Small dairies and bottlers still stack shrink-wrapped milk packs by hand. One person lifts several tonnes a shift, and most of these firms have no room for a fenced palletizing cell. We sell end-of-line equipment to them from a catalogue and want a collaborative palletizing robot arm, delivered as a complete station with its gripper, stand and operator's console.

It takes packs from the customer's conveyor and stacks them on two pallets, one on each side, so that one can be changed while the other fills. Out of season, customers will fit other tools and use them at any angle, or bolt the arm to a stand they already own. The halls are cool, damp and dusty.

People walk up to it. If power or air fails, the arm must stand still and the pack stay held, and a trapped person must be freed without drive power. This is a middle-priced product: cost matters, but less than safety and uptime.

| Item | Target or limit |
|---|---|
| Volume | 300 stations a year |
| Pack | six 1-litre bottles, 188 x 282 x 250 mm, 6.3 kg |
| Pallets | two, 1,200 x 800 x 144 mm (EN 13698-1) |
| Pattern | 4 x 4 packs a layer, the 188 mm side across the pallet's width, four layers, no overhang |
| Rate | 6 packs a minute with the site's guard active |
| Payload at the tool flange | 20 kg, gripper included |
| Tool flange | ISO 9409-1-50-4-M6 |
| Arm's foot | six M10 on a 178 mm circle, two 8 mm dowels |
| Supply | 230 V single phase, 2.8 kW at most; air at 6 bar |
| Protection of the arm | IP54 |
| Station mass | 250 kg at most, carried on forks 100 x 40 mm |
| Gaps beside the turning shoulder | 100 mm or more for a hand (ISO 13854) |
| Safety functions | PL d, category 3; 250 mm/s at most without a guard |

**Design reasoning**

**Sixteen packs, four layers, two pallets**

The pallet pattern gives me the first hard number. Four packs of 188 across 800 leave at most (800 - 752) / 3 = 16 mm between rows, and whatever holds a pack has to come back out of that slot.

A pack only has to move in three directions and turn about the vertical, so a four-axis linkage palletizer would do, and more cheaply. It keeps its tool pointing down, though, and the customer wants other tools at any angle. A gantry over both pallets would need a frame more than 2.4 m wide. I choose a six-axis arm: base, three parallel pitch axes, then two wrist axes.

The pallets' inner edges lie 430 from J1. The shoulder's rounded cap sweeps a radius of 329, which leaves 101 for a hand. With the gripper turned the unfavourable way, the tool stands at y = 1,157 and x = 423 for the outer corner pack, a radius of 1,232. The tool runs 179 beside J1's plane and 132 beyond J4, so J4 must reach √(1,232² - 179²) - 132 = 1,087 from J2.

In height, the gripper puts the pack's bottom 420 below the flange, and the flange is 112 below J4. J4 therefore works from 676 to 1,426 above the floor. With J2 at 1,016, about the middle, the top layer needs √(1,087² + 410²) = 1,162. Links of 612 and 572 give 1,184. A pedestal 100 lower would need 1,201 and fail. For the inner row the elbow folds to about 145° of its 160°.

**Torque, joint by joint**

The worst flange position is 1,357 from J2. There 20 kg makes 20 x 9.81 x 1.357 = 266 N m, and I estimate 183 N m more from the arm's own weight, about 450 in all. J3 sees about 212 N m and J4 about 41.

Each joint is a coaxial module with a frameless motor, a hollow strain wave set, a crossed roller bearing and a brake. The two upper sizes follow from the loads:

- J1 and J2: 6 N m x 120 x 0.75 = 540 N m rated. The next smaller set is good for 280 and would fail at J2.
- J3: that smaller set, 280 N m.
- J4 to J6: 64 N m.

At 2,400 rpm the large motors turn their joints at 120°/s. A swing of 110° with ramps takes under 2 s, which leaves room in a 10 s cycle.

The spring-applied brakes hold 840, 480 and 120 N m at the outputs. On the output side I want that carried by shape, not by screw friction, so hardened dowels pass it from flexspline to hub to flange. The highest shear is at J3's flange: 480 / (2 x 0.038) = 6.3 kN on a 6 mm dowel, 223 MPa.

The links are sized for stiffness more than strength. The upper arm's waist, 116 across with a 5 mm wall, sees 800 N m / 46,400 mm³ = 17 MPa. The forearm, a 95 x 3 tube, sees 24 MPa at J3's peak.

**Cables that nobody can snag**

An outside harness is easier to replace, but on a machine that people lean over it catches sleeves and packs. I run power, bus and a 4 mm air hose through the hollow joints. A ground steel tube turns with each output and keeps the cables off the fast rotor shaft. Loose waves in each tube take up ±360° without a slip ring. The price is that the harness is a wearing part, and replacing it means opening the arm. Its life isn't shown yet; a twisting test must set when it is changed.

**Holding a shrink-wrapped pack**

Suction needs a flat top, and film over bottle caps is not flat. Hooks under the pack would be trapped when it is set down. I clamp it from the sides, on the long faces, so that each pad presses three bottles at 41 N each.

A 25 mm cylinder pulling at 3 bar gives 412 mm² x 0.3 = 123 N. With friction of 0.6 the two pads hold 148 N against a weight of 62 N, a factor of 2.4. The friction on wet film must be measured.

The fixed jaw is 6 thick with 3 of squeezed pad, so it takes 9 of the slot, which is 14 as the rows are laid. The sliding jaw opens 42 over the free side. Plates this thin would bend, so two ribs brace the fixed jaw and a spine the sliding one, ending over the bottles' shoulders. I expect the pads to spring apart by about 2.5 mm, to be tested. The cylinder has 13 of spare stroke for that and for a thin pack. A check valve and a bistable valve keep the jaw shut when air or power fails, and a manual override opens it.

**Standing still**

The shoulder can put 840 N m into the base. The station and shoulder, about 170 kg by estimate, stand on feet 490 apart and resist only 170 x 9.81 x 0.245 = 409 N m. Ballast would break the mass limit, so the levelling feet are anchored. Two 120 x 60 x 4 tubes form the base's spine and double as fork pockets, 112 x 52 inside.

The console stands behind the arm. It holds the supply, controller, two-channel safety unit, braking clamp and a battery-backed brake release. Each joint has two encoders read by separate processors, and either one can stop the drive and drop the brake.

**Making 300 a year**

- Joint housings, upper arm and elbow: sand cast A356 round one core, then machined. Die casting tools are too dear for 300 to 900 a year, and milling a barrel with a side port from solid wastes most of the block. The ports get 1° of draft.
- Foot, flanges, hubs and shafts: turned. Foot and flanges are aluminium, hubs and shafts 42CrMo4.
- Caps: moulded PC-ABS with 2° of draft, since all six joints need a domed cover.
- Gripper, base and console: mostly laser-cut sheet and plate, folded or welded, so no moulds to pay for.
- Bought: gear sets, motors, bearings, brakes, encoders, rails, cylinder and electrics.

**Putting it together**

Motor and output are built separately on the bench and slid into the housing from opposite ends. Then come encoder plate and drive board, and the module is run in. The arm goes up from the foot, with the harness threaded at each step. Links meet in spigots with radial countersunk screws under rubber bands, except the forearm, whose root is bonded into the elbow. For service, four screws open a cap to the board, and the gripper comes off whole by four M6 screws.

**Check against the brief**

- Pattern and four layers: a pack can be set down at the outer corner, 1,162 of 1,184. Getting out again is to be tested: the fixed jaw must rise at least 210 to clear the pack, and straight above the top layer's corner the arm runs out after 59 to 143, depending on how the gripper is turned. So that row is laid with the fixed jaw outward, which gives the 143, and the gripper slides toward the row's middle as it rises. The paths past arm and console are to be tested too. A fifth layer would need over 1,230, so its outer corners are out of reach.
- No overhang: 4 x 188 + 3 x 16 = 800 and 4 x 282 = 1,128. That width has nothing to spare for placing errors, so the rows are laid 14 apart: the jaw and its spring need 11.5, and (800 - 794) / 2 leaves 3 at each edge, which also helps the hand gap. To be tested.
- Rate: to be tested. Without a guard, 250 mm/s will not give it. The two-channel speed monitoring is meant to keep that limit, which is still to be proved.
- Payload 20 kg: met by calculation for holding a load centred at the flange (450 of 540, 212 of 280, 41 of 64 N m at J2, J3 and J4). With the centre more than about 145 beyond the flange, J4 would pass its rating in the worst pose, so the manual must give a load curve. The arm's own weight is still to be confirmed, and the torque of speeding up to be added and set against the peaks of 800, 460 and 105.
- Tool flange: met, with four M6 and a 6 mm pin hole on a 50 circle, and a 31.5 recess. Its front 8 mm are turned down to the standard's 63, since a tool that centres on the outside would not fit over the 92 of the joint.
- Foot pattern: met, with holes for six M10 and two 8 mm dowels on a 178 circle.
- Supply: 2.6 kW of output at 93 % efficiency draws 2.8 kW. Met only if the supply reaches that, which its data must show; the controller caps the sum of the motors, and otherwise this cap must come down. The air parts suit 6 bar.
- IP54: lip seals and gaskets are in place, to be tested. The vented console is only IP20 and must stand out of the spray. With 230 V inside, that risks a shock in a damp hall: missed. To reach IP54, its outlet slots need a filter, its filter fan an IP54 rating, its covers gaskets with a flange all round, and the cable hole in its floor a seal; the cooling must then be worked out again. The model has none of this yet, and it holds up the release.
- Mass: about 210 kg by estimate, to be weighed. The forks fit.
- Hand gaps: 101 toward the pallets, met by only 1 mm, so a pack in the top layer that stands proud of the pallet's edge uses it up. The rows end 3 inside that edge, so if the placing error can pass 3 + 1 = 4, the guides must move out by the excess, and the reach be checked for that. Met at the console, 480 - 329 = 151, and at the stack light, √(450² + 116²) - 29 - 329 = 107 in plan. With the console 90 nearer, on a shorter base, they would be 61 and 20, and only speed and force monitoring would protect a hand there.
- PL d, category 3: sensing and logic have two channels, but each joint has only one brake; to be assessed. A worn brake could let the arm sink onto someone, so at every start the controller must let the arm run only once each brake has held against its own motor. This trial isn't in the model yet and has still to be written, proved and assessed, which holds up the release. If it falls short of category 3, the joints that gravity can turn need a second brake, at a cost in length and mass: 20 more at J2 would leave only 101 - 20 = 81 for a hand at the pallets and 107 - 20 = 87 at the stack light, so these would have to stand further out, and the reach be worked out again.
- Power or air failure: brakes, valves and battery release are there for it, to be tested. How long the shut-in air grips is open: the pack slips below 3 x 62 / 148 = 1.3 bar, so the leak must be measured, and the cylinder given a rod lock if it is too fast.
- Cost: not costed; parts and labour must be priced before release.

design.py (build123d, millimetres) builds the pieces and their assembly, and ends with product, the parts list, where each made piece names the folder of its shop programs. Its other words: bodies: what moves as one, the first standing still; joins: how the copies of a body hold; joints: a tree, each at 0 in the pose drawn; couples: gears, screws, belts and cables; cables: drawn only; order: each copy with the way it comes from, and how far; show: about six seconds of the product at work; stands: false if it is held, hung or bolted down; mounted: what a wall, door or bench holds; yearly: how many are made in a year; spec: the ratings, loads, sizes and flows of such a product; drives: what moves each axis; tools: tool points with their payload. Part 1 of 4:

FILE: design.py
"""Six-axis collaborative palletizing arm with its side-clamping gripper and station."""

import math
from collections import defaultdict, namedtuple
from dataclasses import dataclass

from build123d import *


# ---------------------------------------------------------------- axes and links
FOOT_Z = 850  # the foot's face above the floor
UPPER_ARM = 612  # J2 to J3
FOREARM = 572  # J3 to J4
SWING, LEAN, BEND = -22, 17, 73  # J1 from +x, J2 from upright, J3 from straight
TRAVEL = {"J1": 360, "J2": 125, "J3": 160, "J4": 180, "J5": 360, "J6": 360}  # each way

# ---------------------------------------------------------------- shop standards
PITCH = {3: 0.5, 4: 0.7, 5: 0.8, 6: 1, 8: 1.25, 10: 1.5, 12: 1.75, 16: 2}
CORE = {3: 2.5, 4: 3.3, 5: 4.2, 6: 5, 8: 6.8, 10: 8.5, 12: 10.2, 16: 14}
CLEAR = {3: 3.4, 4: 4.5, 5: 5.5, 6: 6.6, 8: 9, 10: 11, 12: 13.5}
HEAD = {3: (5.5, 2.5), 4: (7, 3), 5: (8.5, 4), 6: (10, 5), 8: (13, 6), 10: (16, 8)}  # ISO 4762: head, key
FIT = 0.04  # play of a pilot or spigot, off the shaft
TRUE = 0.01  # play of a selected seat that centres a gear or a bearing: four of them leave the wave generator 0.02 off centre at most
NIP = 0.2  # gap under the ring that clamps a bearing's outer ring, which may be 0.12 under its width
DRAW = 0.1  # a spigot's threads lie this much nearer its shoulder than the countersinks, so that the screws draw the link home
RELIEF = 0.3  # a link's spigot ends this far short of the socket's ledge, so that its shoulder alone bears
GLUE = 0.1  # play of a bonded seat, off the shaft
BOND = 0.4  # play of a bonded lap in a tube as drawn
PRESS, SLIP = 0.02, 0.02  # a hole that holds a dowel is reamed this much under size; one that it drives, this much over
JOURNAL_PRESS, TUBE_PRESS, SEAL_PRESS = 0.015, 0.03, 0.2  # interference of a rotor bearing, of output tube and seal carrier, and of a lip seal
HUB_PRESS, RING_PRESS = 0.02, 0.01  # of brake hub and encoder ring on the rotor shaft (p6), of ring and bearing on the output tube (m5); a puller draws them off
CLINCH_HOLE = 5.4  # for a self-clinching nut M4
LEAD = 0.5  # lead-in chamfer
EDGE = 0.3  # break on the cut edges of sheets, plates and tubes that are too large to tumble
SINK = 0.2  # countersunk heads lie this far under the face
POINT = 140  # angle of a drill's point

# ---------------------------------------------------------------- sizes common to all joints
RING_PILOT = 1.5  # the bearing ring's pilot in the housing
HUB_Z = 3.5  # where hub and output flange lie face to face
WEAR_RING, SEAM_PLAY = 0.8, 0.2
BAND, BAND_GRIP = 1.5, 0.3  # depth of a seam band's seat; the band is moulded this much tighter
BALL_WIDTH, STEADY_WIDTH = 7, 4  # 6805, 6807 and 6809 on the rotor shaft; 6702, 6705 and 6706 on the output tube
SNAP_T, SNAP_WIDE, SNAP_DEEP = 1.5, 2.3, 0.4  # the snap rings that locate the rotor's front bearing, and their grooves
CARRIER_PILOT = 4  # length of the lip that centres the rear carrier
SPRING_ROOM = 1.5  # working height of the wave spring
SEAL_WIDTH = 4  # of the seal on the rotor shaft
NOSE, NOSE_STEP = 3, 2  # the rotor shaft's nose for the seal carrier: length, step in diameter
GROOVE_PLAY = 0.1  # a groove on the rotor shaft is this much wider than its ring
SEAL_WALL, SEAL_LEAD = 3, 30  # the seal carrier's wall; angle of the cone that leads the output tube into the lip
FLAT = 0.7  # depth of the rotor shaft's two drive flats
ROTOR_OVER = 2  # the magnets stand this far out of the stack
AIR_GAP = 0.6
ENCODER_RING, ENCODER_GAP = 3, 0.5
BRAKE_SPLINES = 12
PLATE, SPACER, BOARD = 5, 3, 1.6  # encoder plate, gap under the board, board
STUD, LONG_STUD = 6, 15  # male threads of the standoffs under the plate and over the board
GASKET, CAP_GAP = 3, 2  # the cap's sponge gasket, and the gap that squeezes it
RIM, RIM_PLAY = 5, 1  # height of the rim that centres the cap, and room for the moulding's scatter
LEDGE = 4  # width of the ledge in a side port, on which an output flange's spigot stops
PORT_DRAFT, CAP_DRAFT = 1, 2
EFFICIENCY = 0.75  # of a strain wave set at its rated load

Coupling = namedtuple("Coupling", "outer spigot bore depth band row screw length screws pin")
Gear = namedtuple("Gear", "size ratio outer width length pitch pcd screw long boss boss_t boss_pcd boss_screw boss_long cam pin")
Motor = namedtuple("Motor", "outer stack ends gap bore torque watts")
Board = namedtuple("Board", "outer hole pcd notch mouths plugs lanes bundle arch phase pegs pad")


@dataclass(frozen=True)
class Size:
    """One size of joint. z runs along its axis from the housing's front face to the cap; the side port looks along +x."""

    name: str
    barrel: float  # the housing's diameter
    wall: float
    length: float
    neck: float  # front face to the port's axis
    reach: float  # axis to the port's face
    blend: float  # radius between barrel and port
    cap: float  # housing to the cap's top
    cap_wall: float
    cap_edge: float
    window: float  # width of the cable window behind the port
    joint: Coupling  # spigot and radial screws, the same at output and port
    gear: Gear
    motor: Motor
    board: Board
    roller: tuple  # crossed roller bearing: bore, outside, width
    ring: tuple  # bearing ring: thickness, screw circle, screw, its length, count
    lip_seal: tuple  # output seal: bore, outside, width
    flange: tuple  # output flange: floor, screw circle, screw, its length, count
    hub: tuple  # flexspline's seat, rear face
    clamp: float  # thickness of the clamp ring
    tube: tuple  # output tube: outside, wall
    tube_seal: tuple  # stock seal on the output tube: outside, width
    steady: tuple  # bearing at the tube's rear end: name, bore, outside
    land: float  # thickness of the housing's land
    sleeve: tuple  # motor sleeve: outside, front wall
    ball: tuple  # rotor bearings: name, bore, outside
    seal: float  # outside of the rotor shaft's seal
    seat: tuple  # shaft ends: diameter; DIN 471 groove, circlip thickness, and collar beyond the groove
    carrier: tuple  # rear carrier: thickness, screw, its length, count
    scallop: float  # radius of its scallop for the harness
    brake: tuple  # outside, length, screw, its length, N m
    tracks: tuple  # diameters of the motor's and the output's encoder ring
    posts: tuple  # standoffs under the plate and over the board
    torque: tuple  # what the gear bears: mean, repeated peak
    speed: float

    rated = property(lambda s: min(s.torque[0], round(s.motor.torque * s.gear.ratio * EFFICIENCY)))
    journal = property(lambda s: s.ball[1] + JOURNAL_PRESS)
    gap = property(lambda s: s.ring[0] + WEAR_RING + SEAM_PLAY)  # housing to the next link
    inside = property(lambda s: s.barrel - 2 * s.wall)
    rim = property(lambda s: s.barrel - 2 * s.cap_wall - RIM_PLAY)
    roller_end = property(lambda s: RING_PILOT + s.roller[2])
    land_z = property(lambda s: s.hub[0] + s.gear.length)
    land_bore = property(lambda s: round(s.gear.pitch) + 4)
    sleeve_z = property(lambda s: s.land_z + s.land)
    wall_z = property(lambda s: s.sleeve_z + s.sleeve[1])
    ball_z = property(lambda s: s.wall_z - 1 - BALL_WIDTH)
    seal_z = property(lambda s: s.land_z + 1.5)
    stack_z = property(lambda s: s.wall_z + 1 + s.motor.ends)
    carrier_z = property(lambda s: s.stack_z + s.motor.stack + s.motor.ends + 1)
    carrier_pcd = property(lambda s: (s.sleeve[0] + s.motor.outer) / 2)
    brake_z = property(lambda s: s.carrier_z + s.carrier[0])
    brake_pcd = property(lambda s: s.brake[0] - 2 * s.brake[2] - 1)
    track_z = property(lambda s: s.brake_z + s.brake[1] + 0.5)
    shaft_end = property(lambda s: s.track_z + ENCODER_RING)
    outer_track_z = property(lambda s: s.shaft_end + 1.5)
    cam_z = property(lambda s: s.land_z - s.gear.cam)
    nose_z = property(lambda s: s.cam_z - s.seat[2] - GROOVE_PLAY - s.seat[3])
    nose = property(lambda s: s.seat[0] - NOSE_STEP)
    shaft_start = property(lambda s: s.nose_z - NOSE)
    tube_seal_z = property(lambda s: s.shaft_start - s.tube_seal[1])
    cone_end = property(lambda s: s.outer_track_z + (s.tube[0] - s.steady[1]) / 2 / math.tan(math.radians(SEAL_LEAD)))
    shaft_bore = property(lambda s: s.tube[0] + 1)
    tube_bore = property(lambda s: s.tube[0] - 2 * s.tube[1])
    tube_z = property(lambda s: HUB_Z + 1.5)
    tube_end = property(lambda s: s.plate_z + PLATE)
    steady_z = property(lambda s: s.plate_z + (PLATE - STEADY_WIDTH) / 2)
    plate_z = property(lambda s: s.brake_z + s.posts[0])
    board_z = property(lambda s: s.plate_z + PLATE + SPACER)
    post_top = property(lambda s: s.board_z + BOARD + s.posts[1])
    lead_way = property(lambda s: s.brake[0] / 2 + 3)  # radius at which the motor's leads pass the carrier
    scallop_x = property(lambda s: s.motor.outer / 2 + 1 + s.scallop)


# notch: width of the two ways for leads; mouths: how far from the axis the sockets toward notch and tube open; plugs: how far their power plugs stand out;
# lanes: where the 48 V pair, the air hose and the bus lie side by side; bundle: where they lie in a tube; arch: height of the hose over the board;
# phase: thickness of a motor lead; pegs: of the motor's socket; pad: middle, length and width of the thermal pad under the bridge
HEAVY_LANES, HEAVY_BUNDLE = (-7, -2.3, 2.2, 7), ((-3.5, -2), (-1.2, 2), (1.2, -2), (3.5, 2))
LARGE_BOARD = Board(118, 32, 106, 26, (40, 28), (13, 13), HEAVY_LANES, HEAVY_BUNDLE, 15, 3, ((-34.2, -5.7), (-34.2, 5.7)), (43, 48, 22))
MEDIUM_BOARD = Board(118, 24, 106, 26, (33, 19), (13, 9), HEAVY_LANES, HEAVY_BUNDLE, 15, 3, ((-27.2, -5.7), (-27.2, 5.7)), (43, 48, 22))
SMALL_BOARD = Board(86, 17, 72, 22, (25, 18), (9, 9), (-5.4, -2.1, 1.8, 5.2), ((-2.6, -1.1), (-1.9, 1.5), (0.7, -2), (1.4, 1.9)), 11, 2, (), (33, 30, 14))

LARGE = Size(  # J1 and J2
    "Large", barrel=160, wall=5, length=190, neck=108, reach=100, blend=8, cap=24, cap_wall=2.5, cap_edge=12, window=40,
    joint=Coupling(152, 136, 112, 15, 16, 9, 5, 16, 18, 5), gear=Gear(40, 120, 135, 17, 46, 101.6, 120, 6, 40, 68, 6, 52, 8, 20, 15, (8, 18)),
    motor=Motor(115, 36, 6.5, 87, 72, 6, 1500), board=LARGE_BOARD, roller=(100, 140, 16), ring=(7, 149, 4, 16, 16),
    lip_seal=(112, 128, 5), flange=(12, 86, 6, 25, 12), hub=(17, 21), clamp=3, tube=(32, 2), tube_seal=(42, 4), steady=("6706", 30, 37), land=10, sleeve=(134, 14),
    ball=("6809", 45, 58), seal=62, seat=(40, 37.5, 1.75, 3.8), carrier=(12, 4, 20, 6), scallop=18, brake=(96, 20, 4, 30, 7), tracks=(74, 50),
    posts=(32, 15), torque=(585, 800), speed=120)
MEDIUM = Size(  # J3
    "Medium", barrel=136, wall=4.5, length=160, neck=92, reach=94, blend=8, cap=22, cap_wall=2.2, cap_edge=10, window=36,
    joint=Coupling(130, 116, 94, 15, 16, 9, 5, 16, 12, 5), gear=Gear(32, 120, 110, 14, 38, 81.3, 100, 5, 30, 54, 5, 42, 6, 16, 12, (6, 14)),
    motor=Motor(100, 21, 6, 75, 62, 3.4, 850), board=MEDIUM_BOARD, roller=(100, 116, 8), ring=(6, 125, 4, 16, 12),
    lip_seal=(104, 114, 4), flange=(10, 82, 5, 20, 12), hub=(13, 15), clamp=2.5, tube=(26, 2), tube_seal=(34, 4), steady=("6705", 25, 32), land=8, sleeve=(118, 14),
    ball=("6807", 35, 47), seal=50, seat=(32, 30.3, 1.5, 2.6), carrier=(11, 4, 20, 6), scallop=18, brake=(84, 17, 4, 25, 4), tracks=(62, 44),
    posts=(30, 15), torque=(280, 460), speed=120)
SMALL = Size(  # J4, J5 and J6
    "Small", barrel=96, wall=4, length=116, neck=66, reach=60, blend=5, cap=22, cap_wall=2, cap_edge=7, window=26,
    joint=Coupling(92, 80, 62, 11, 11.5, 5.8, 4, 12, 8, 4), gear=Gear(20, 100, 70, 7.5, 29, 50.8, 62, 3, 20, 36, 4, 27, 4, 12, 7, (4, 10)),
    motor=Motor(70, 12, 4, 51, 40, 0.9, 290), board=SMALL_BOARD, roller=(60, 76, 8), ring=(5, 86, 3, 12, 8),
    lip_seal=(64, 74, 3.5), flange=(9, 50, 4, 20, 8), hub=(11, 12.5), clamp=2, tube=(16, 1.5), tube_seal=(24, 3), steady=("6702", 15, 21), land=5, sleeve=(85, 11),
    ball=("6805", 25, 37), seal=40, seat=(22, 21, 1.2, 1.5), carrier=(10, 3, 16, 4), scallop=12, brake=(56, 13, 3, 20, 1.2), tracks=(42, 30),
    posts=(25, 8), torque=(64, 105), speed=186)
SPLINE_SCREWS, BRAKE_SCREWS, POSTS = 12, 3, 4
HEAD_WIDTH, HEAD_DEPTH, HEAD_PITCH, HEAD_IN = 18, 6, 11, 1  # an encoder's read head, its two screws, and how far inside the ring's rim it reads
# Hardened dowels carry the whole braking torque (840, 480 and 120 N m) from flexspline to hub to flange, at 230 MPa of shear or less; the screws' friction is in reserve.
BOSS_PINS, BOSS_SCREW_ANGLE, FLANGE_PINS = 4, 27, 2  # a screw stands at this angle on each side of each dowel of the boss

# ---------------------------------------------------------------- foot, links and tool flange
FOOT_D, FOOT_H, FOOT_RIM, FOOT_SEAT = 204, 50, 10, 14
FOOT_PCD, FOOT_BOLTS, FOOT_SCALLOP, FOOT_PIN, FOOT_PIN_IN = 178, 6, 20, 8, 13
FOOT_WEB = (5, 11)  # the web that carries the base socket
BASE_SOCKET, BASE_SOCKET_X, BASE_AIR_X = 40, -10, 30
ARM_LENGTH = UPPER_ARM - LARGE.reach - MEDIUM.reach
ARM_WAIST, ARM_WALL = 116, 5
ARM_FLARES = (50, 110)  # lengths over which it widens at shoulder and elbow
ELBOW_DROP, ELBOW_REACH, ELBOW_ROOT, ELBOW_WALL, ELBOW_BLEND = 70, 98, 122, 5, 14
TUBE_D, TUBE_WALL = 95, 3
END_COLLAR, END_LAP = 8, 35
ROOT = SMALL.joint._replace(depth=25, bore=66)  # the forearm's root is bonded in the elbow: 3 MPa in the lap at J3's peak
TUBE_LENGTH = FOREARM - ELBOW_REACH - SMALL.reach - 2 * END_COLLAR
TOOL_LENGTH, TOOL_FLOOR, TOOL_ROOM, TOOL_PORT_Z = 40, 12, 38, -20
TOOL_PCD, TOOL_RECESS, TOOL_PIN = 50, 31.5, 6  # ISO 9409-1-50-4-M6
TOOL_NOSE_D, TOOL_NOSE_L = 63, 8  # its outside, h8, for tools that centre there
TOOL_PORTS = (85, 30)  # where the M8 socket and the air fitting look, from the gripper's +x

# ---------------------------------------------------------------- gripper: origin on the tool flange, z up
ADAPTER_D, ADAPTER_T = 76, 6
FRAME_X, FRAME_W, FRAME_T, FRAME_SKIRT, FRAME_R = (-120, 118), 270, 4, 34, 5
ARCH_X, ARCH_W, ARCH_H, ARCH_R = 66, 62, 16, 12  # in each skirt; it stays under the bend
SKIRT_TAPER = 45  # length over which each skirt rises toward the sliding jaw
HOOD_X, HOOD_W, HOOD_H, HOOD_FOOT, HOOD_T = (-118, -60), 206, 28, 22, 2
HOOD_SCREWS_X = (-104, -70)
FRAME_Z = -ADAPTER_T - FRAME_T  # its underside
BOTTLE_D, BOTTLE_H = 94, 250
HANDLE_L, HANDLE_W, HANDLE_H = 72, 25, 16  # the pack's carrying strap
JAW_T, PAD_T, PAD_SQUEEZE = 6, 4, 1  # the fixed jaw stands 9 off the pack, and goes into the 14 between two rows
WALL_X = FRAME_X[1]  # the fixed wall's inner face
PACK_X, PACK_Z = WALL_X - PAD_T + PAD_SQUEEZE - BOTTLE_D, -420
JAW_X = PACK_X - BOTTLE_D - PAD_T + PAD_SQUEEZE  # the sliding jaw's inner face
JAW_STEM, WALL_STEM = 140, 210
JAW_HEAD_W, JAW_HEAD_H = 250, 12  # the sliding jaw's stem flares into its head
SHOE_W, SHOE_H, SHOE_R, SHOE_Z = 360, 90, 22, PACK_Z + 40  # the wide shoe of both jaws
SKIRT_W, SKIRT_Z = 270, PACK_Z + 2  # under the sliding jaw's shoe
SLOT_L, SLOT_W, SLOT_Y, SLOT_Z = 80, 14, 116, (28, 60)
PAD_W, PAD_H, PAD_R = 300, 76, 12
CORNER_R = 8  # no sheet of the gripper has a sharp corner
LEDGE_Z, LEDGE_T, LEDGE_R, LEDGE_LEG, LEDGE_REACH, LEDGE_W = -160, 2, 2, 24, 56, 178
LEDGE_SCREWS_Y = (-75, 75)
JAW_TRAVEL, JAW_SPARE = 42, 13  # the stroke that opens the jaw, and the rest, which takes up the jaws' spring (2.5) and a thin or soft pack
RAIL_Y, RAIL_X, RAIL_L, RAIL_W, RAIL_H, RAIL_PITCH = 45, -55, 120, 12, 8, 25  # size 12 miniature rail
SLIDER_X, SLIDER_L, SLIDER_W, SLIDER_H, SLIDER_HOLES = -44, 45, 27, 13, 20
CARRIER_L, CARRIER_W, CARRIER_H, CARRIER_TOP, CARRIER_WALL, CARRIER_RIB, CARRIER_R = 50, 122, 32, 7, 12, 18, 7
CARRIER_Z = FRAME_Z - SLIDER_H
# Two angle ribs brace the fixed jaw to the frame, and a spine the sliding jaw to its carrier. They end over the bottles' shoulders
RIB_T, RIB_Y, RIB_ROOT, RIB_TIP, RIB_END, RIB_R = 8, 95, 40, 14, -220, 20
RIB_H, RIB_TAIL, RIB_STEPS_X = 30, 11, (-110, -58, -30)  # under the frame; the sliding jaw's head passes under the tail
RIB_SCREWS_X, RIB_SCREWS_Z, RIB_TAIL_SCREWS_X = (-25, 35, 75), (-72, -136, -200), (-98, -66)
RIB_TOP_SCREW_Z, SPINE_T, SPINE_ROOT, SPINE_TIE = -22, 10, 24, 18  # the tie screw stands this far from the jaw's face
SPINE_SCREWS_Z = (-82, *RIB_SCREWS_Z[1:])
RAM_Z, RAM_SIDE, RAM_HOLES, RAM_ROD, RAM_STROKE = -39, 39.5, 26, 10, JAW_TRAVEL + JAW_SPARE  # ISO 21287 cylinder, bore 25; it ends short of the flange's screws
RAM_LENGTH, RAM_OUT = 39 + RAM_STROKE, 6 + JAW_SPARE
RAM_PORTS_X = (WALL_X - RAM_LENGTH + 6, WALL_X - 6)
HOSE_X, HOSE_Y, LEAD_HOLE = (32, 108), -47, (48, 80)  # where hoses and leads pass the frame
AIR_UNIT_D, AIR_UNIT_H = 36, 56
REGULATOR_AT, CHECK_VALVE_AT, VALVE_AT, JUNCTION_AT = (100, 112), (100, -112), (54, -83), (4, 110)
UNIT_SCREWS = 20  # pitch of the two screws under each of these

# ---------------------------------------------------------------- station: origin on the floor under J1
DECK_X, DECK_W, DECK_T, DECK_Z = (-700, 210), 430, 12, 110
FORK_W, FORK_H, FORK_WALL, FORK_Y = 120, 60, 4, 145
BAR_L, BAR_W, BAR_T, BAR_X = 850, 80, 15, (-555, 155)
BAR_Z = DECK_Z - DECK_T - FORK_H - BAR_T
LEVELLER_Y, GUIDE_SCREW_Y = 245, 397
PALLET_L = 1200  # EN 13698-1; its long side lies on a guide, and its far end on the guide's stop
GUIDE_Y = 430  # the pallets stand a hand's 100 clear of the shoulder's swing (ISO 13854)
GUIDE_LEG, GUIDE_T, GUIDE_STOP, GUIDE_FLANGE_X = 60, 5, 80, (-580, 550)
GUIDE_LEAD, GUIDE_LEAD_ANGLE = 40, 25  # the entry end runs inward
GUIDE_SENSOR_X, GUIDE_SENSOR_Z = PALLET_L / 2 - 30, 36  # it sees the corner block only when the pallet is home
COLUMN, COLUMN_WALL, COLUMN_R = 220, 5, 5
SOLE, SOLE_T, SOLE_BOLTS, SOLE_HOLE = 330, 15, 140, 160
HATCH_HOLE, HATCH_PCD, HATCH_D, HATCH_BELOW = 130, 150, 170, 110  # hand hole to the plugs under the foot, on the far side
CROWN, CROWN_T, CROWN_HOLE = 240, 20, 90
COLUMN_L = FOOT_Z - CROWN_T - DECK_Z - SOLE_T
CONSOLE_X, CONSOLE_D, CONSOLE_W, CONSOLE_H, CONSOLE_SLOPE = -690, 210, 280, 905, 30  # it and its light stand a hand's 100 clear of the shoulder's swing
SHEET_T, SHEET_R, RETURN, TURN_UP = 2, 2, 27, 28
CONSOLE_R = 12  # its two front edges are as round as the brake has room for
PANEL_SCREWS_Z = (40, 315, 590, 865)
FLOOR_SCREWS_X, FLOOR_BOLTS, CABLE_HOLE = (45, 165), (120, 244), 60
LID_L, LID_SCREWS = 250, (50, 195)
FAN_Z, FAN_FRAME, FAN_FRAME_T, FAN_HOLE, FAN_SCREWS, FAN_SIDE, FAN_DEPTH = 190, 204, 6, 177, 190, 120, 88
VENT_AT, VENT_ROWS, VENT_PITCH, VENT_L, VENT_W = (120, 700), 20, 10, 130, 5
AIR_SET_X, AIR_SET_Z, AIR_SET_BLOCK, AIR_SET_PLATE, AIR_SET_SCREWS = 115, 400, 42, 3, 102  # the air unit hangs outside, on the far side
MAIN_SWITCH_AT = (105, 560)  # on the far side
RELEASE_AT = {"Release button": (55, 640), "Axis selector": (105, 640)}  # on the far side
INLETS = {"mains": (-85, 60, 20), "guard": (30, 60, 14)}  # y, z, hole
EARTH_AT, PANEL_EARTH, LID_EARTH = (-40, 60), (-80, 110), (120, -100)  # y, z on the back wall and the panel; x, y on the lid
CABINET = {  # on the console's back wall, the battery in the cool air and what is hot by the outlet: y, z, width, height, depth
    "Safety unit": (-50, 370, 100, 130, 90), "Release unit": (60, 370, 80, 130, 70), "Controller": (0, 560, 180, 220, 70),
    "Power supply": (-33, 825, 130, 280, 85), "Braking clamp": (95, 840, 50, 100, 70)}
PENDANT_L, PENDANT_W, PENDANT_T, PENDANT_SCREWS = 230, 300, 32, 100  # VESA 100 on its back
SCREEN_L, SCREEN_W, SCREEN_ROOM = 136, 240, 1.5
KEYS, KEY_PITCH, KEY_L, KEY_W = 5, 25, 18, 13  # along the pendant's near edge
LIGHT_Y, LIGHT_Z, LIGHT_OUT = -116, 985, 30  # behind the console and within its width, out of the arm's way to both pallets
LIGHT_D, LIGHT_TIER, LIGHT_POLE, LIGHT_TAPER, LIGHT_BASE = 58, 78, 48, 44, 175
BRACKET_T, BRACKET_R, BRACKET_W, BRACKET_LEG, BRACKET_END = 3, 3, 40, 66, 18
BRACKET_SCREWS, LIGHT_LEAD = (16, 30), (LIGHT_Y, LIGHT_Z - 85)
DECK_HOSE_AT = (-410, 55)  # where the arm's air hose passes the deck
GROMMETS = {"Hose grommet": (4.2, 7, FRAME_T), "Lead grommet": (9, 12, FRAME_T), "Light grommet": (5.2, 8, SHEET_T),
            "Floor grommet": (54, CABLE_HOLE, SHEET_T + DECK_T), "Deck grommet": (8, 14, DECK_T)}  # bore, hole, sheet

UP = (Align.CENTER, Align.CENTER, Align.MIN)
DOWN = (Align.CENTER, Align.CENTER, Align.MAX)
OVER = Rot(180, 0, 0)


# ================================================================ features
def frame(origin, z, x=None):
    return Location(Plane(origin=origin, z_dir=z, x_dir=x) if x else Plane(origin=origin, z_dir=z))


def circle_of(pcd, count, z, way=1, start=0):
    """Places on a bolt circle, looking along way * z."""
    return [Rot(0, 0, start + 360 * k / count) * Pos(pcd / 2, 0, z) * (OVER if way < 0 else Pos()) for k in range(count)]


def round_about(d, count, z, start=0):
    """Places on a cylinder, looking outward."""
    return [Rot(0, 0, start + 360 * k / count) * frame((d / 2, 0, z), (1, 0, 0), (0, 0, 1)) for k in range(count)]


def grid(dx, dy):
    return [Pos(x, y) for x in sorted({-dx / 2, dx / 2}) for y in sorted({-dy / 2, dy / 2})]


def broken(corners):
    """The points of a turned outline (diameter, z[, chamfer]) as (radius, z), with its chamfers."""
    points, out = [Vector(c[0] / 2, c[1]) for c in corners], []
    for k, (corner, p) in enumerate(zip(corners, points)):
        sides = (points[k - 1], points[(k + 1) % len(points)])
        out += [p + (q - p).normalized() * corner[2] for q in sides] if len(corner) > 2 else [p]
    return [(p.X, p.Y) for p in out]


def section(corners):
    """The half section of a round piece, to revolve about z."""
    return Plane.XZ * Face(Wire.make_polygon(broken(corners)))


def ring_outline(bore, outer, z0, z1, edge=0):
    return [(d, z, edge) if edge and d else (d, z) for d, z in ((bore, z0), (outer, z0), (outer, z1), (bore, z1))]


# kind: "clear", "sunk", "tap", "ream" or "plain"; size: thread or diameter; places look out of the metal; fine: a fine thread's pitch
Holes = namedtuple("Holes", "kind size depth places blind fine", defaults=[False, None])


def pitch_of(h):
    return h.fine or PITCH.get(h.size, 1)


def drilled(h):
    """Diameter of the drill, and how deep its full diameter goes."""
    d = {"clear": CLEAR.get(h.size), "sunk": CLEAR.get(h.size), "tap": h.size - h.fine if h.fine else CORE.get(h.size), "ream": round(20 * (h.size - 0.1)) / 20, "plain": h.size}[h.kind]
    return d, h.depth + h.blind * {"tap": 3 * pitch_of(h), "ream": 1}.get(h.kind, 0)


def countersink(size):
    return 2.24 * size + 2 * SINK


def drill(patterns):
    """Cuts hole patterns out of the piece that is being built."""
    for h in patterns:
        d, deep = drilled(h)
        wide = h.size if h.kind in ("tap", "ream") else d
        mouth = [(countersink(h.size), 0), (d, (d - countersink(h.size)) / 2)] if h.kind == "sunk" else [(wide, 0)]
        end = [(d, -h.depth), (d, -deep), (0, -deep - d / 2 / math.tan(math.radians(POINT / 2)))] if h.blind else [(0, -h.depth)]
        corners = list(dict.fromkeys([(0, 0.1), (mouth[0][0] + 0.2 * (h.kind == "sunk"), 0.1), *mouth[1:], (wide, -h.depth), *end]))
        tool = Solid.revolve(section(corners), 360, Axis.Z)
        add([tool.moved(place) for place in h.places], mode=Mode.SUBTRACT)


def threads(patterns):
    """The tapped holes of a bought piece, for product."""
    return [{"male": False, "d": h.size, "pitch": pitch_of(h), "from": list(p.position), "to": list((p * Pos(0, 0, -h.depth)).position)}
            for h in patterns if h.kind == "tap" for p in h.places]


def stud(d, start, end, pitch=None, male=True):
    return {"male": male, "d": d, "pitch": pitch or PITCH[d], "from": list(start), "to": list(end)}


def bent(path, t, *radii):
    """The section of a bent sheet: one face follows path, and the metal lies to its left. One inside radius for all bends, or one for each."""
    points = [Vector(*p) for p in path]
    lefts = [Vector(0, 0, 1).cross((b - a).normalized()) for a, b in zip(points, points[1:])]
    other = [p + n * t for p, n in zip(points, [lefts[0], *((a + b) / (1 + a.dot(b)) for a, b in zip(lefts, lefts[1:])), lefts[-1]])]
    corners = [(p, q) if a.cross(b).Z > 0 else (q, p) for p, q, a, b in zip(points[1:], other[1:], lefts, lefts[1:])]  # outside, inside
    face = Face(Wire.make_polygon(points + other[::-1]))
    for (outside, inside), r in zip(corners, radii * len(corners)):
        for corner, radius in ((outside, r + t), (inside, r)):
            face = face.fillet_2d(radius, [face.vertices().sort_by_distance(corner)[0]])
    return face


def break_edges(sheet, t, size, hidden=lambda middle: False):
    """Breaks the cut edges of the sheet that is being built, on both faces; round holes and hidden edges stay as they are. A size of 0 leaves it as cut."""
    if size:
        cuts = [e for f in sheet.faces() if f.area < t * sum(e.length for e in f.edges()) / 2 for e in f.edges()]
        chamfer([e for e in cuts if cuts.count(e) == 1 and not e.is_closed and not hidden(e.center())], size)


# ---------------------------------------------------------------- the coupling between two links
# Its frame lies on the socket's face and looks out of the socket; a radial pin on +x clocks the spigot.
def socket_outline(c):
    """From the outside of the band's seat, over the face, to the edge of the ledge."""
    seat = c.outer - 2 * BAND
    return [(seat, -c.band), (seat, 0, 0.3), (c.spigot, 0, LEAD), (c.spigot, -c.depth), (c.bore, -c.depth)]


def radial_screws(c, at, d, draw=0):
    return [at * p for p in round_about(d, c.screws, draw - c.row, 180 / c.screws)]


def socket_holes(c, at):
    return [Holes("sunk", c.screw, (c.outer - c.spigot) / 2 - BAND + 0.5, radial_screws(c, at, c.outer - 2 * BAND))]


def pin_hole(c, at):
    return Holes("ream", c.pin - PRESS, c.pin, [at * p for p in round_about(c.spigot, 1, -c.row)], True)


def spigot_holes(c, at):
    return [Holes("tap", c.screw, (c.spigot - c.bore) / 2 + 0.5, radial_screws(c, at, c.spigot, DRAW)), pin_hole(c, at)]


def pin_slot(c):
    """Width and depth of the slot in a socket that takes the clocking pin."""
    return c.pin + 0.1, c.row + c.pin / 2 + 0.5


def cut_pin_slot(c, at):
    wide, deep = pin_slot(c)
    with Locations(at * Pos((c.outer + c.spigot) / 4, 0, 0)):
        Box((c.outer - c.spigot) / 2 + 2, wide, deep, align=DOWN, mode=Mode.SUBTRACT)


def cut_socket(c, at):
    """Machines a socket into a cast port: band seat, spigot bore and pin slot."""
    outline = socket_outline(c)
    revolve(at * section([(c.outer + 12, -c.band), *outline[:4], (0, -c.depth), (0, 1), (c.outer + 12, 1)]), axis=Axis(at), mode=Mode.SUBTRACT)
    cut_pin_slot(c, at)


def make_seam_band(c):
    with BuildPart() as band:
        revolve(section(ring_outline(c.outer - 2 * (BAND + BAND_GRIP), c.outer, -c.band, 0)), axis=Axis.Z)
    return band.part


def make_wear_ring(c):
    with BuildPart() as ring:
        with BuildSketch():
            Circle(c.outer / 2)
            Circle(c.spigot / 2 + 0.2, mode=Mode.SUBTRACT)
        extrude(amount=WEAR_RING)
    return ring.part


# ================================================================ joint: made pieces
def port_of(s):
    return frame((s.reach, 0, s.neck), (1, 0, 0), (0, 0, 1))


def housing_outline(s):
    return [(s.roller[1] + TRUE, 0, LEAD), (s.barrel, 0, LEAD), (s.barrel, s.length), (s.rim, s.length), (s.rim, s.length + RIM, LEAD),
            (s.inside, s.length + RIM, 0.3), (s.inside, s.sleeve_z), (s.land_bore, s.sleeve_z, LEAD), (s.land_bore, s.land_z, 0.3),
            (s.gear.outer + TRUE, s.land_z), (s.gear.outer + TRUE, s.roller_end, LEAD), (s.roller[1] + TRUE, s.roller_end)]


def housing_skin(s, start, end, stock=0):
    """The cast outside: barrel, drafted port and their blend, with the port's pocket."""
    c, lean = s.joint, math.tan(math.radians(PORT_DRAFT))
    with BuildPart() as skin:
        with Locations(Pos(0, 0, start) * Rot(0, 0, 180)):
            Cylinder(s.barrel / 2, end - start, align=UP)
        root = c.outer + 2 * lean * (s.reach - c.band)
        stub = [(0, -s.reach), (root, -s.reach), (c.outer - 2 * lean * (c.band + stock), stock), (0, stock)]
        revolve(port_of(s) * section(stub), axis=Axis(port_of(s)))
        fillet([e for e in skin.edges() if e.geom_type == GeomType.BSPLINE], s.blend)
        with BuildPart(mode=Mode.SUBTRACT):
            bore = c.spigot - 2 * LEDGE
            pocket = [(0, -s.reach), (bore - 4 * lean * (s.reach - c.depth), -s.reach), (bore + 4 * lean * (c.depth + stock), stock), (0, stock)]
            revolve(port_of(s) * section(pocket), axis=Axis(port_of(s)))
            with Locations(Rot(0, 0, 180)):
                Cylinder(s.barrel / 2, s.length, align=UP, mode=Mode.SUBTRACT)
    return skin.part


def window_of(s):
    """Where the cable window begins and ends along the port's x."""
    return -s.window / 4, s.joint.bore / 2 - 2.5


def ring_screws(s, z, way):
    return circle_of(s.ring[1], s.ring[4], z, way, 180 / s.ring[4])


def spline_screws(s, z, way):
    return circle_of(s.gear.pcd, SPLINE_SCREWS, z, way, 15)


def housing_holes(s):
    return [Holes("tap", s.ring[2], s.ring[3] - s.ring[0] + 2, ring_screws(s, 0, -1), True),
            Holes("clear", s.gear.screw, s.land, spline_screws(s, s.land_z, -1)), *socket_holes(s.joint, port_of(s))]


def make_housing(s):
    outline, (low, high) = housing_outline(s), window_of(s)
    with BuildPart() as housing:
        add(housing_skin(s, 0, s.length + RIM))
        bored = [(s.barrel + 12, s.length), *outline[3:], *outline[:2], (s.barrel, 1), (s.barrel + 2, 1), (s.barrel + 2, -1), (0, -1),
                 (0, s.length + RIM + 1), (s.barrel + 12, s.length + RIM + 1)]
        revolve(Rot(0, 0, 180) * section(bored), axis=Axis.Z, mode=Mode.SUBTRACT)
        cut_socket(s.joint, port_of(s))
        with BuildSketch(Plane(port_of(s))):  # cable window
            with Locations(((low + high) / 2, 0)):
                RectangleRounded(high - low, s.window, s.window / 2 - 2)
        extrude(amount=s.inside / 2 - 5 - s.reach, mode=Mode.SUBTRACT)
        drill(housing_holes(s))
    return housing.part


def bearing_ring_outline(s):
    t, (_, seal, width), lip = s.ring[0], s.lip_seal, (s.roller[0] + s.roller[1]) / 2 + 2
    return [(seal, -t, LEAD), (s.barrel, -t, 0.4), (s.barrel, -NIP, 0.3), (s.roller[1] - FIT, -NIP), (s.roller[1] - FIT, RING_PILOT, 0.3),
            (lip, RING_PILOT, 0.3), (lip, width - t), (seal, width - t)]


def bearing_ring_holes(s):
    return [Holes("sunk", s.ring[2], s.ring[0], ring_screws(s, -s.ring[0], -1))]


def make_bearing_ring(s):  # bears on the crossed roller's outer ring alone; sealant fills the gap to the housing
    with BuildPart() as ring:
        revolve(section(bearing_ring_outline(s)), axis=Axis.Z)
        drill(bearing_ring_holes(s))
    return ring.part


def flange_screws(s, z, way):
    return circle_of(s.flange[1], s.flange[4], z, way)


def flange_pins(s, z, way=1):
    return circle_of(s.flange[1] - s.gear.pin[0], FLANGE_PINS, z, way, 180 / s.flange[4])


def output_flange_outline(s):
    c, end = s.joint, -s.gap - s.joint.depth
    return [(c.bore, end, LEAD), (c.spigot - FIT, end, 0.8), (c.spigot - FIT, -s.ring[0] - SEAM_PLAY, 0.3), (s.lip_seal[0], -s.ring[0] - SEAM_PLAY),
            (s.lip_seal[0], RING_PILOT, LEAD), (s.roller[0] - FIT, RING_PILOT), (s.roller[0] - FIT, HUB_Z, 0.3), (s.tube_bore, HUB_Z, 0.3),
            (s.tube_bore, -s.flange[0], 2), (c.bore, -s.flange[0])]


def output_flange_holes(s):
    pin, length = s.gear.pin
    return [Holes("clear", s.flange[2], s.flange[0] + HUB_Z, flange_screws(s, HUB_Z, 1)),
            Holes("ream", pin + SLIP, length / 2 + 0.5, flange_pins(s, HUB_Z), True), *spigot_holes(s.joint, Pos(0, 0, -s.gap))]


def make_output_flange(s):  # its screws draw it onto the hub's face; its shoulder only locates the crossed roller's inner ring
    with BuildPart() as flange:
        revolve(section(output_flange_outline(s)), axis=Axis.Z)
        drill(output_flange_holes(s))
    return flange.part


def boss_pins(s, z, way=1):
    return circle_of(s.gear.boss_pcd, BOSS_PINS, z, way)


def boss_screws(s, z, way=1):
    return [Rot(0, 0, side * BOSS_SCREW_ANGLE) * p for p in boss_pins(s, z, way) for side in (-1, 1)]


def hub_outline(s):
    (seat, rear), bore, shoulder = s.hub, s.tube_bore, s.lip_seal[0]
    return [(bore, HUB_Z, 0.3), (s.roller[0], HUB_Z, LEAD), (s.roller[0], s.roller_end), (shoulder, s.roller_end, 0.3), (shoulder, rear, 0.3),
            (s.gear.boss + FIT, rear, LEAD), (s.gear.boss + FIT, seat), (s.tube[0] - TUBE_PRESS, seat, 0.3), (s.tube[0] - TUBE_PRESS, s.tube_z), (bore, s.tube_z)]


def hub_holes(s):
    (pin, length), web = s.gear.pin, s.hub[0] - HUB_Z
    return [Holes("tap", s.flange[2], s.hub[1] - HUB_Z, flange_screws(s, HUB_Z, -1)), Holes("ream", pin - PRESS, length / 2, flange_pins(s, HUB_Z, -1), True),
            Holes("tap", s.gear.boss_screw, web, boss_screws(s, HUB_Z, -1)), Holes("ream", pin - PRESS, web, boss_pins(s, HUB_Z, -1))]


def make_hub(s):  # its face is ground to suit the measured width of its bearing, whose inner ring is thus nipped by 0.01 at most
    with BuildPart() as hub:
        revolve(section(hub_outline(s)), axis=Axis.Z)
        drill(hub_holes(s))
    return hub.part


def make_clamp_ring(s):  # spreads the screws' load over the flexspline's boss, and covers its dowels
    with BuildPart() as ring:
        with BuildSketch():
            Circle(s.gear.boss / 2)
            Circle(s.tube[0] / 2 + 0.3, mode=Mode.SUBTRACT)
            with Locations(*boss_screws(s, 0)):
                Circle(CLEAR[s.gear.boss_screw] / 2, mode=Mode.SUBTRACT)
        extrude(amount=s.clamp)
    return ring.part


def tube_outline(s):
    outer, seat = s.tube[0], s.steady[1] + RING_PRESS
    return [(s.tube_bore, s.tube_z, 0.3), (outer, s.tube_z, 0.3), (outer, s.outer_track_z), (seat, s.cone_end), (seat, s.tube_end, 0.3), (s.tube_bore, s.tube_end, 0.4)]


def make_output_tube(s):  # turns with the output, carries its encoder ring, and keeps the cables off the rotor shaft
    with BuildPart() as tube:
        revolve(section(tube_outline(s)), axis=Axis.Z)
    return tube.part


def shaft_seats(s):
    """The ground seats of seal carrier, wave generator, front bearing, rear bearing and brake hub: diameter, from, to."""
    return [(s.nose + TUBE_PRESS, s.shaft_start, s.nose_z), (s.seat[0] - TRUE, s.nose_z, s.land_z + 1), (s.journal, s.land_z + 1, s.ball_z + BALL_WIDTH),
            (s.journal, s.carrier_z, s.brake_z), (s.seat[0] + HUB_PRESS, s.brake_z, s.shaft_end)]


def shaft_outline(s):
    (nose, _, _), (cam, _, cam_end), (journal, _, shoulder), _, (hub, _, _) = shaft_seats(s)
    rotor0, rotor1, drum = s.stack_z - ROTOR_OVER, s.stack_z + s.motor.stack + ROTOR_OVER, s.motor.bore - GLUE
    return [(s.shaft_bore, s.shaft_start, 0.3), (nose, s.shaft_start, 0.3), (nose, s.nose_z), (cam, s.nose_z, 0.3), (cam, cam_end), (journal, cam_end, LEAD),
            (journal, shoulder), (journal + 4, shoulder), (journal + 4, rotor0 - 2), (drum + 3, rotor0 - 2, 0.3), (drum + 3, rotor0),
            (drum, rotor0), (drum, rotor1, LEAD), (journal + 4, rotor1), (journal + 4, s.carrier_z), (journal, s.carrier_z),
            (journal, s.brake_z, LEAD), (hub, s.brake_z), (hub, s.shaft_end, LEAD), (s.shaft_bore, s.shaft_end, 0.3)]


def shaft_grooves(s):
    """For the wave generator's circlip and the front bearing's snap ring: diameter, from, to."""
    return [(s.seat[1], s.cam_z - s.seat[2] - GROOVE_PLAY, s.cam_z), (s.ball[1] - 2 * SNAP_DEEP, s.ball_z - SNAP_T - GROOVE_PLAY, s.ball_z)]


def shaft_flats(s):
    """Where the flats for wave generator and brake hub begin and end."""
    return (s.nose_z, s.land_z + 1), (s.brake_z, s.shaft_end)


def make_rotor_shaft(s):
    with BuildPart() as shaft:
        revolve(section(shaft_outline(s)), axis=Axis.Z)
        for groove, z0, z1 in shaft_grooves(s):
            revolve(section(ring_outline(groove, groove + 6, z0, z1)), axis=Axis.Z, mode=Mode.SUBTRACT)
        for low, high in shaft_flats(s):
            with Locations((s.seat[0] / 2 - FLAT + 2, 0, low)):
                Box(4, s.seat[0], high - low, align=UP, mode=Mode.SUBTRACT)
    return shaft.part


def seal_carrier_outline(s):
    seal, outer = s.tube_seal[0], s.tube_seal[0] + 2 * SEAL_WALL
    return [(seal, s.tube_seal_z, LEAD), (outer, s.tube_seal_z, 0.3), (outer, s.nose_z, 0.3), (s.nose, s.nose_z, 0.3), (s.nose, s.shaft_start), (seal, s.shaft_start)]


def make_seal_carrier(s):  # on the rotor shaft's nose; its seal runs on the output tube, and keeps the gear's grease from brake and encoders
    with BuildPart() as carrier:
        revolve(section(seal_carrier_outline(s)), axis=Axis.Z)
    return carrier.part


def carrier_screws(s, z):
    return circle_of(s.carrier_pcd, s.carrier[3], z, 1, 90 if s.carrier[3] == 6 else 67.5)


def sleeve_outline(s):
    outer, nose, room, ball, shoulder = s.sleeve[0], s.land_bore - TRUE, s.motor.outer - 3, s.ball[2] + TRUE, s.ball_z + BALL_WIDTH
    return [(s.seal, s.seal_z, LEAD), (nose, s.seal_z, LEAD), (nose, s.sleeve_z), (outer, s.sleeve_z, LEAD), (outer, s.carrier_z, LEAD),
            (s.motor.outer + FIT, s.carrier_z, LEAD), (s.motor.outer + FIT, s.stack_z), (room, s.stack_z), (room, s.wall_z), (s.ball[2] - 4, s.wall_z),
            (s.ball[2] - 4, shoulder), (ball, shoulder), (ball, s.seal_z + SEAL_WIDTH, 0.3), (s.seal, s.seal_z + SEAL_WIDTH)]


def sleeve_groove(s):
    """For the snap ring in front of the bearing: diameter, from, to."""
    return s.ball[2] + 2 * SNAP_DEEP, *shaft_grooves(s)[1][1:]


def sleeve_holes(s):
    return [Holes("tap", s.gear.screw, s.gear.long - s.gear.width - s.land + 2 * PITCH[s.gear.screw], spline_screws(s, s.sleeve_z, -1), True),
            Holes("tap", s.carrier[1], s.carrier[2] - s.carrier[0] + 1.5, carrier_screws(s, s.carrier_z), True)]


def make_motor_sleeve(s):  # front bearing carrier and stator seat in one
    with BuildPart() as sleeve:
        revolve(section(sleeve_outline(s)), axis=Axis.Z)
        revolve(section(ring_outline(0, *sleeve_groove(s))), axis=Axis.Z, mode=Mode.SUBTRACT)
        drill(sleeve_holes(s))
    return sleeve.part


def brake_screws(s, z):
    return circle_of(s.brake_pcd, BRAKE_SCREWS, z, 1, 0)


def post_places(board, z):
    return circle_of(board.pcd, POSTS, z, 1, 45)


def carrier_outline(s):
    z, ball, floor = s.carrier_z, s.ball[2] + TRUE, s.carrier_z + BALL_WIDTH + SPRING_ROOM
    pilot, lip = s.motor.outer + FIT - TRUE, s.motor.outer - 3  # the lip reaches in round the end winding
    return [(ball, z, LEAD), (lip, z), (lip, z - CARRIER_PILOT), (pilot, z - CARRIER_PILOT, 0.3), (pilot, z), (s.sleeve[0], z, 0.3), (s.sleeve[0], s.brake_z, LEAD),
            (s.ball[2] - 7, s.brake_z, 0.3), (s.ball[2] - 7, floor), (ball, floor)]


def phase_lanes(board):
    return [k * (board.phase + 1.5) for k in (-1, 0, 1)]


def carrier_holes(s):
    t = s.carrier[0]
    return [Holes("clear", s.carrier[1], t, carrier_screws(s, s.brake_z)), Holes("tap", s.brake[2], t, brake_screws(s, s.brake_z)),
            Holes("tap", 3, STUD + 1, post_places(s.board, s.brake_z), True),
            Holes("plain", s.board.phase + 0.5, t, [Pos(-s.lead_way, y, s.brake_z) for y in phase_lanes(s.board)])]


def make_rear_carrier(s):
    with BuildPart() as carrier:
        revolve(section(carrier_outline(s)), axis=Axis.Z)
        with Locations((s.scallop_x, 0, s.carrier_z)):
            Cylinder(s.scallop, s.carrier[0], align=UP, mode=Mode.SUBTRACT)
        drill(carrier_holes(s))
    return carrier.part


def head_places(s):
    """The read heads hang under the plate, each over the track of its ring: (place, height)."""
    rings = ((s.tracks[0], s.shaft_end, 90), (s.tracks[1], s.outer_track_z + ENCODER_RING, 270))
    return [(Rot(0, 0, angle) * Pos(d / 2 - HEAD_IN, 0, s.plate_z), s.plate_z - top - ENCODER_GAP) for d, top, angle in rings]


def notched_disc(board, outer, hole):
    """The outline of plate and board: a hole for the harness and a notch for leads on each side."""
    with BuildSketch() as sketch:
        Circle(outer / 2)
        Circle(hole / 2, mode=Mode.SUBTRACT)
        with Locations((outer / 2, 0), (-outer / 2, 0)):
            RectangleRounded(outer - 2 * (board.mouths[0] + 1), board.notch, 3, mode=Mode.SUBTRACT)
    return sketch.sketch


def plate_fits(s):
    """The encoder plate's rim and bore."""
    return s.inside - FIT, s.steady[2] + TRUE


def head_screws(s, z):
    return [p * g * Pos(0, 0, z - s.plate_z) for p, _ in head_places(s) for g in grid(0, HEAD_PITCH)]


def plate_holes(s):
    return [Holes("plain", 3.2, PLATE, post_places(s.board, PLATE)), Holes("sunk", 3, PLATE, head_screws(s, PLATE))]


def make_encoder_plate(s):
    """Carries the read heads and the tube's bearing. Its rim lies in the housing's bore, on thermal paste, and leads the bridge's heat there."""
    rim, bore = plate_fits(s)
    with BuildPart() as plate:
        extrude(notched_disc(s.board, rim, bore), amount=PLATE)
        for d, way in ((rim, 1), (bore, -1)):  # lead-ins
            revolve(section([(d - 2 * way * LEAD, 0), (d + 2 * way * LEAD, 0), (d + 2 * way * LEAD, 2 * LEAD)]), axis=Axis.Z, mode=Mode.SUBTRACT)
        drill(plate_holes(s))
    return plate.part


def make_drive_board(board):
    with BuildPart() as pcb:
        extrude(notched_disc(board, board.outer, board.hole), amount=BOARD)
        drill([Holes("plain", 3.2, BOARD, post_places(board, BOARD))])
        if board.pegs:
            drill([Holes("plain", 3, BOARD, [Pos(*at, BOARD) for at in board.pegs])])
    return pcb.part


def cap_dome(s, inset):
    """The cap's outside, or with an inset its inside; z from the cap's rim."""
    high, lean = s.cap - CAP_GAP - inset, math.tan(math.radians(CAP_DRAFT))
    with BuildPart() as dome:
        Cone(s.barrel / 2 - inset, s.barrel / 2 - inset - lean * high, high, align=UP)
        fillet(dome.edges().sort_by(Axis.Z)[-1], s.cap_edge - inset)
    return dome.part


def cap_seat(s):
    """Height in the cap at which its bosses stand on the standoffs."""
    return s.post_top - s.length - CAP_GAP


def cap_room(s):
    """The inside of the cap, round its four screw bosses."""
    with BuildPart() as room:
        add(cap_dome(s, s.cap_wall))
        with Locations(*post_places(s.board, cap_seat(s))):
            Cone(4.6, 4.6 + s.cap * math.tan(math.radians(CAP_DRAFT)), s.cap, align=UP, mode=Mode.SUBTRACT)
        fillet([e for e in room.edges(Select.NEW) if e.geom_type != GeomType.LINE], 0.8)
    return room.part


def make_cap(s):
    high, seat, lean = s.cap - CAP_GAP, cap_seat(s), math.tan(math.radians(CAP_DRAFT))
    with BuildPart() as cap:
        add(cap_dome(s, 0))
        add(cap_room(s), mode=Mode.SUBTRACT)
        with Locations(*post_places(s.board, seat + s.cap_wall)):
            Cone(3.1, 3.1 + lean * high, high, align=UP, mode=Mode.SUBTRACT)
            Cone(CLEAR[3] / 2, CLEAR[3] / 2 + 0.05, s.cap_wall, align=DOWN, mode=Mode.SUBTRACT)
    return cap.part


def make_ring(bore, outer, width, edge=0):
    with BuildPart() as ring:
        revolve(section(ring_outline(bore, outer, 0, width, edge)), axis=Axis.Z)
    return ring.part


def cut_flatted_bore(s, z0, z1):
    """The bore of a hub that sits on one of the rotor shaft's flats."""
    with BuildSketch(Plane.XY.offset(z0), mode=Mode.PRIVATE) as bore:
        Circle(s.seat[0] / 2)
        with Locations((s.seat[0] - FLAT + FIT / 2, 0)):
            Rectangle(s.seat[0], s.seat[0], mode=Mode.SUBTRACT)
    extrude(bore.sketch, amount=z1 - z0, mode=Mode.SUBTRACT)


def make_circular_spline(s):
    g = s.gear
    with BuildPart() as spline:
        revolve(section(ring_outline(g.pitch + 1.2, g.outer, s.land_z - g.width, s.land_z, LEAD)), axis=Axis.Z)
        drill([Holes("clear", g.screw, g.width, spline_screws(s, s.land_z, 1))])
    return spline.part


def make_flexspline(s):
    g, z = s.gear, s.hub[0]
    floor, teeth, bore = z + g.boss_t, s.land_z - g.width, s.tube[0] + 0.6
    with BuildPart() as cup:
        revolve(section([(bore, z), (g.boss, z, 0.3), (g.boss, floor - 1), (g.pitch - 0.6, floor - 1, 0.8), (g.pitch - 0.6, teeth), (g.pitch + 0.6, teeth),
                         (g.pitch + 0.6, s.land_z), (g.pitch - 2, s.land_z), (g.pitch - 2, floor, 0.5), (bore, floor)]), axis=Axis.Z)
        drill([Holes("clear", g.boss_screw, g.boss_t, boss_screws(s, floor)), Holes("ream", g.pin[0] + SLIP, g.boss_t, boss_pins(s, floor))])
    return cup.part


def make_wave_generator(s):
    g, top = s.gear, s.land_z
    race, hub = g.pitch * 0.74, s.seat[0] + 7
    with BuildPart() as cam:
        revolve(section([(0, s.cam_z), (g.pitch - 2.4, s.cam_z, LEAD), (g.pitch - 2.4, top, LEAD), (g.pitch - 8, top), (g.pitch - 8, top - 1.5),
                         (race, top - 1.5), (race, top), (hub, top), (hub, top + 1), (0, top + 1)]), axis=Axis.Z)
        cut_flatted_bore(s, s.cam_z, top + 1)
    return cam.part

def make_circlip(s):  # DIN 471
    d, groove, t, _ = s.seat
    with BuildPart() as clip:
        with BuildSketch():
            with Locations((-0.6, 0)):
                Circle(groove / 2 + 0.07 * d + 1)
            with Locations((groove / 2 + 2, 0)):
                RectangleRounded(5, 12, 1.5)
                Rectangle(12, 3.6, mode=Mode.SUBTRACT)
                with Locations((0.4, -3.9), (0.4, 3.9)):
                    Circle(1, mode=Mode.SUBTRACT)
            Circle(groove / 2, mode=Mode.SUBTRACT)
        extrude(amount=t)
    return clip.part


def make_snap_ring(bore):
    with BuildPart() as ring:
        with BuildSketch():
            Circle(bore / 2 + SNAP_WIDE)
            Circle(bore / 2, mode=Mode.SUBTRACT)
            with Locations((bore / 2, 0)):
                Rectangle(4 * SNAP_WIDE, 4, mode=Mode.SUBTRACT)
        extrude(amount=SNAP_T)
    return ring.part


def make_bearing_race(bore, outer, width, inner):
    """The inner ring of a rolling bearing, or its outer ring with the rollers and shields."""
    split, middle, deep = bore + 0.32 * (outer - bore), width / 2, min(0.8, (outer - bore) / 15)
    track = lambda d, half: [(d, middle - half), (d - 2 * deep, middle - half + deep), (d - 2 * deep, middle + half - deep), (d, middle + half)]
    with BuildPart() as race:
        if inner:
            revolve(section([(bore, 0, 0.3), (split, 0), *track(split, 2 * deep), (split, width), (bore, width, 0.3)]), axis=Axis.Z)
        else:
            land = outer - 0.36 * (outer - bore)
            revolve(section([(split + 0.1, 0.4), (land, 0.4), (land, 0), (outer, 0, 0.3), (outer, width, 0.3), (land, width),
                             (land, width - 0.4), (split + 0.1, width - 0.4), *track(split + 0.1, 2 * deep - 0.05)[::-1]]), axis=Axis.Z)
    return race.part


def make_lip_seal(bore, outer, width):
    with BuildPart() as seal:
        revolve(section([(bore, 0), (outer + SEAL_PRESS, 0, 0.3), (outer + SEAL_PRESS, width), (outer - 2.4, width), (outer - 2.4, 1.2), (bore + 2.6, 1.2),
                         (bore + 2.6, width - 0.8), (bore - 0.2, width - 1.2), (bore + 0.6, width - 2.2)]), axis=Axis.Z)
    return seal.part


def make_wave_spring(s):
    """Three waves between the rear bearing's outer ring and the carrier."""
    outer, t = s.ball[2] - 0.4, 0.4
    with BuildPart() as spring:
        for k in range(6):
            for start, arc, z, high in ((60 * k, 56, (SPRING_ROOM - t) * (k % 2), t), (60 * k + 56, 4, 0, SPRING_ROOM)):
                revolve(Rot(0, 0, start) * section(ring_outline(outer - 5, outer, z, z + high)), axis=Axis.Z, revolution_arc=arc)
    return spring.part


def make_stator(s):
    m = s.motor
    with BuildPart() as stack:
        revolve(section(ring_outline(m.gap, m.outer, 0, m.stack)), axis=Axis.Z)
        with PolarLocations(m.gap / 2, 18):
            Box(2.4, 1.4, m.stack, align=UP, mode=Mode.SUBTRACT)
    return stack.part


def make_winding(s):
    """One end winding of the stator."""
    m = s.motor
    with BuildPart() as winding:
        revolve(section([(m.gap + 2.6, 0), (m.outer - 4.5, 0), (m.outer - 4.5, m.ends, 1.5), (m.gap + 2.6, m.ends, 1.5)]), axis=Axis.Z)
        with Locations((0, 0, m.ends / 2)):
            with PolarLocations((m.gap + m.outer) / 4, 18, start_angle=10):
                Box(m.outer - m.gap, 1, m.ends, align=UP, mode=Mode.SUBTRACT)
    return winding.part


def make_rotor(s):
    m = s.motor
    with BuildPart() as rotor:
        revolve(section(ring_outline(m.bore, m.gap - 2 * AIR_GAP, -ROTOR_OVER, m.stack + ROTOR_OVER)), axis=Axis.Z)
        with Locations((0, 0, -ROTOR_OVER)):
            with PolarLocations(m.gap / 2 - AIR_GAP, 20):
                Box(5, 0.6, m.stack + 2 * ROTOR_OVER, align=UP, mode=Mode.SUBTRACT)
    return rotor.part


def make_brake_body(s):
    """Pressure plate, armature and coil housing; the disc runs between the first two."""
    outer, length = s.brake[:2]
    bore, disc = s.seat[0] + 8, s.brake_pcd - CLEAR[s.brake[2]] - 2
    with BuildPart() as body:
        revolve(section([(bore, 0), (outer, 0, 0.3), (outer, 7), (outer - 1.5, 7), (outer - 1.5, 7.3), (outer, 7.3), (outer, length, LEAD), (bore, length),
                         (bore, 5), (disc, 5), (disc, 2), (bore, 2)]), axis=Axis.Z)
        drill([Holes("clear", s.brake[2], length, brake_screws(s, length))])
    return body.part


def brake_spline(s, play=0):
    """The section of the brake hub's spline; with play, of the disc's bore."""
    with BuildSketch() as spline:
        Circle(s.seat[0] / 2 + 2 + play)
        with PolarLocations(s.seat[0] / 2 + 2, BRAKE_SPLINES):
            Rectangle(2.6 + 2 * play, 3 + play)
    return spline.sketch


def make_brake_hub(s):
    high = s.track_z - s.brake_z
    with BuildPart() as hub:
        Cylinder(s.seat[0] / 2 + 2, high, align=UP)
        extrude(brake_spline(s), amount=7)
        cut_flatted_bore(s, 0, high)
    return hub.part


def make_brake_disc(s):  # floats on the hub's spline, so that the springs pinch it by both faces
    with BuildPart() as disc:
        with BuildSketch(Plane.XY.offset(2.1)):
            Circle((s.brake_pcd - CLEAR[s.brake[2]] - 3) / 2)
            add(brake_spline(s, 0.05), mode=Mode.SUBTRACT)
        extrude(amount=2.8)
    return disc.part


def make_motor_track(s):
    with BuildPart() as ring:
        Cylinder(s.tracks[0] / 2, ENCODER_RING, align=UP)
        cut_flatted_bore(s, 0, ENCODER_RING)
    return ring.part


def make_output_track(s):  # stops on the tube's cone; the tube's bearing stops on its hub
    bore, high = s.steady[1], s.steady_z - s.outer_track_z
    with BuildPart() as ring:
        revolve(section([(bore, s.cone_end - s.outer_track_z), (s.tube[0], 0), (s.tracks[1], 0), (s.tracks[1], ENCODER_RING), (bore + 2, ENCODER_RING),
                         (bore + 2, high), (bore, high)]), axis=Axis.Z)
    return ring.part


def head_holes(high):
    return [Holes("tap", 3, min(high, 5), grid(0, HEAD_PITCH))]


def make_read_head(high):
    with BuildPart() as head:
        with BuildSketch():
            RectangleRounded(HEAD_DEPTH, HEAD_WIDTH, 1.5)
        extrude(amount=-high)
        drill(head_holes(high))
    return head.part


def make_standoff(length, male):
    with BuildPart() as post:
        with BuildSketch():
            RegularPolygon(2.75, 6, major_radius=False)
        extrude(amount=length)
        Cylinder(1.5, male, align=DOWN)
        drill([Holes("tap", 3, STUD + 1, [Pos(0, 0, length)])])
    return post.part


def make_thermal_pad(board):
    with BuildPart() as pad:
        Box(*board.pad[1:], SPACER + 0.5, align=UP)
    return pad.part


def make_cap_gasket(s):
    return make_ring(s.rim, s.barrel - 0.4, GASKET)


# ================================================================ standard fasteners
def cut_key_socket(z, across, deep):
    with BuildSketch(Plane.XY.offset(z), mode=Mode.PRIVATE) as key:
        RegularPolygon(across / 2, 6, major_radius=False)
    extrude(key.sketch, amount=-deep, mode=Mode.SUBTRACT)


def make_cap_screw(d, length):  # ISO 4762
    head, key = HEAD[d]
    with BuildPart() as screw:
        revolve(section([(0, -length), (d, -length, d / 10), (d, 0), (head, 0), (head, d, d / 10), (0, d)]), axis=Axis.Z)
        cut_key_socket(d, key, 0.55 * d)
    return screw.part


def make_sunk_screw(d, length):  # ISO 10642
    with BuildPart() as screw:
        revolve(section([(0, -length), (d, -length, d / 10), (d, -0.62 * d), (2.24 * d, 0), (0, 0)]), axis=Axis.Z)
        cut_key_socket(0, {3: 2, 4: 2.5, 5: 3}[d], 0.44 * d)
    return screw.part


def make_button_screw(d, length):  # ISO 7380
    with BuildPart() as screw:
        revolve(section([(0, -length), (d, -length, d / 10), (d, 0), (1.9 * d, 0), (1.9 * d, 0.08 * d), (1.6 * d, 0.33 * d), (0.9 * d, 0.55 * d), (0, 0.55 * d)]), axis=Axis.Z)
        cut_key_socket(0.55 * d, {4: 2.5, 5: 3}[d], 0.33 * d)
    return screw.part


def make_nut(d, across, high):
    with BuildPart() as nut:
        with BuildSketch():
            RegularPolygon(across / 2, 6, major_radius=False)
            Circle(d / 2, mode=Mode.SUBTRACT)
        extrude(amount=high)
    return nut.part


def make_clinch_nut():  # M4
    with BuildPart() as nut:
        revolve(section([(4, -0.9), (CLINCH_HOLE, -0.9), (CLINCH_HOLE, 0), (7.9, 0), (7.9, 2), (4, 2)]), axis=Axis.Z)
    return nut.part


def make_earth_stud():  # M4 x 12, self-clinching; its head lies flush in the sheet
    with BuildPart() as pin:
        revolve(section([(0, 0), (4, 0), (4, 12, 0.45), (0, 12)]), axis=Axis.Z)
    return pin.part
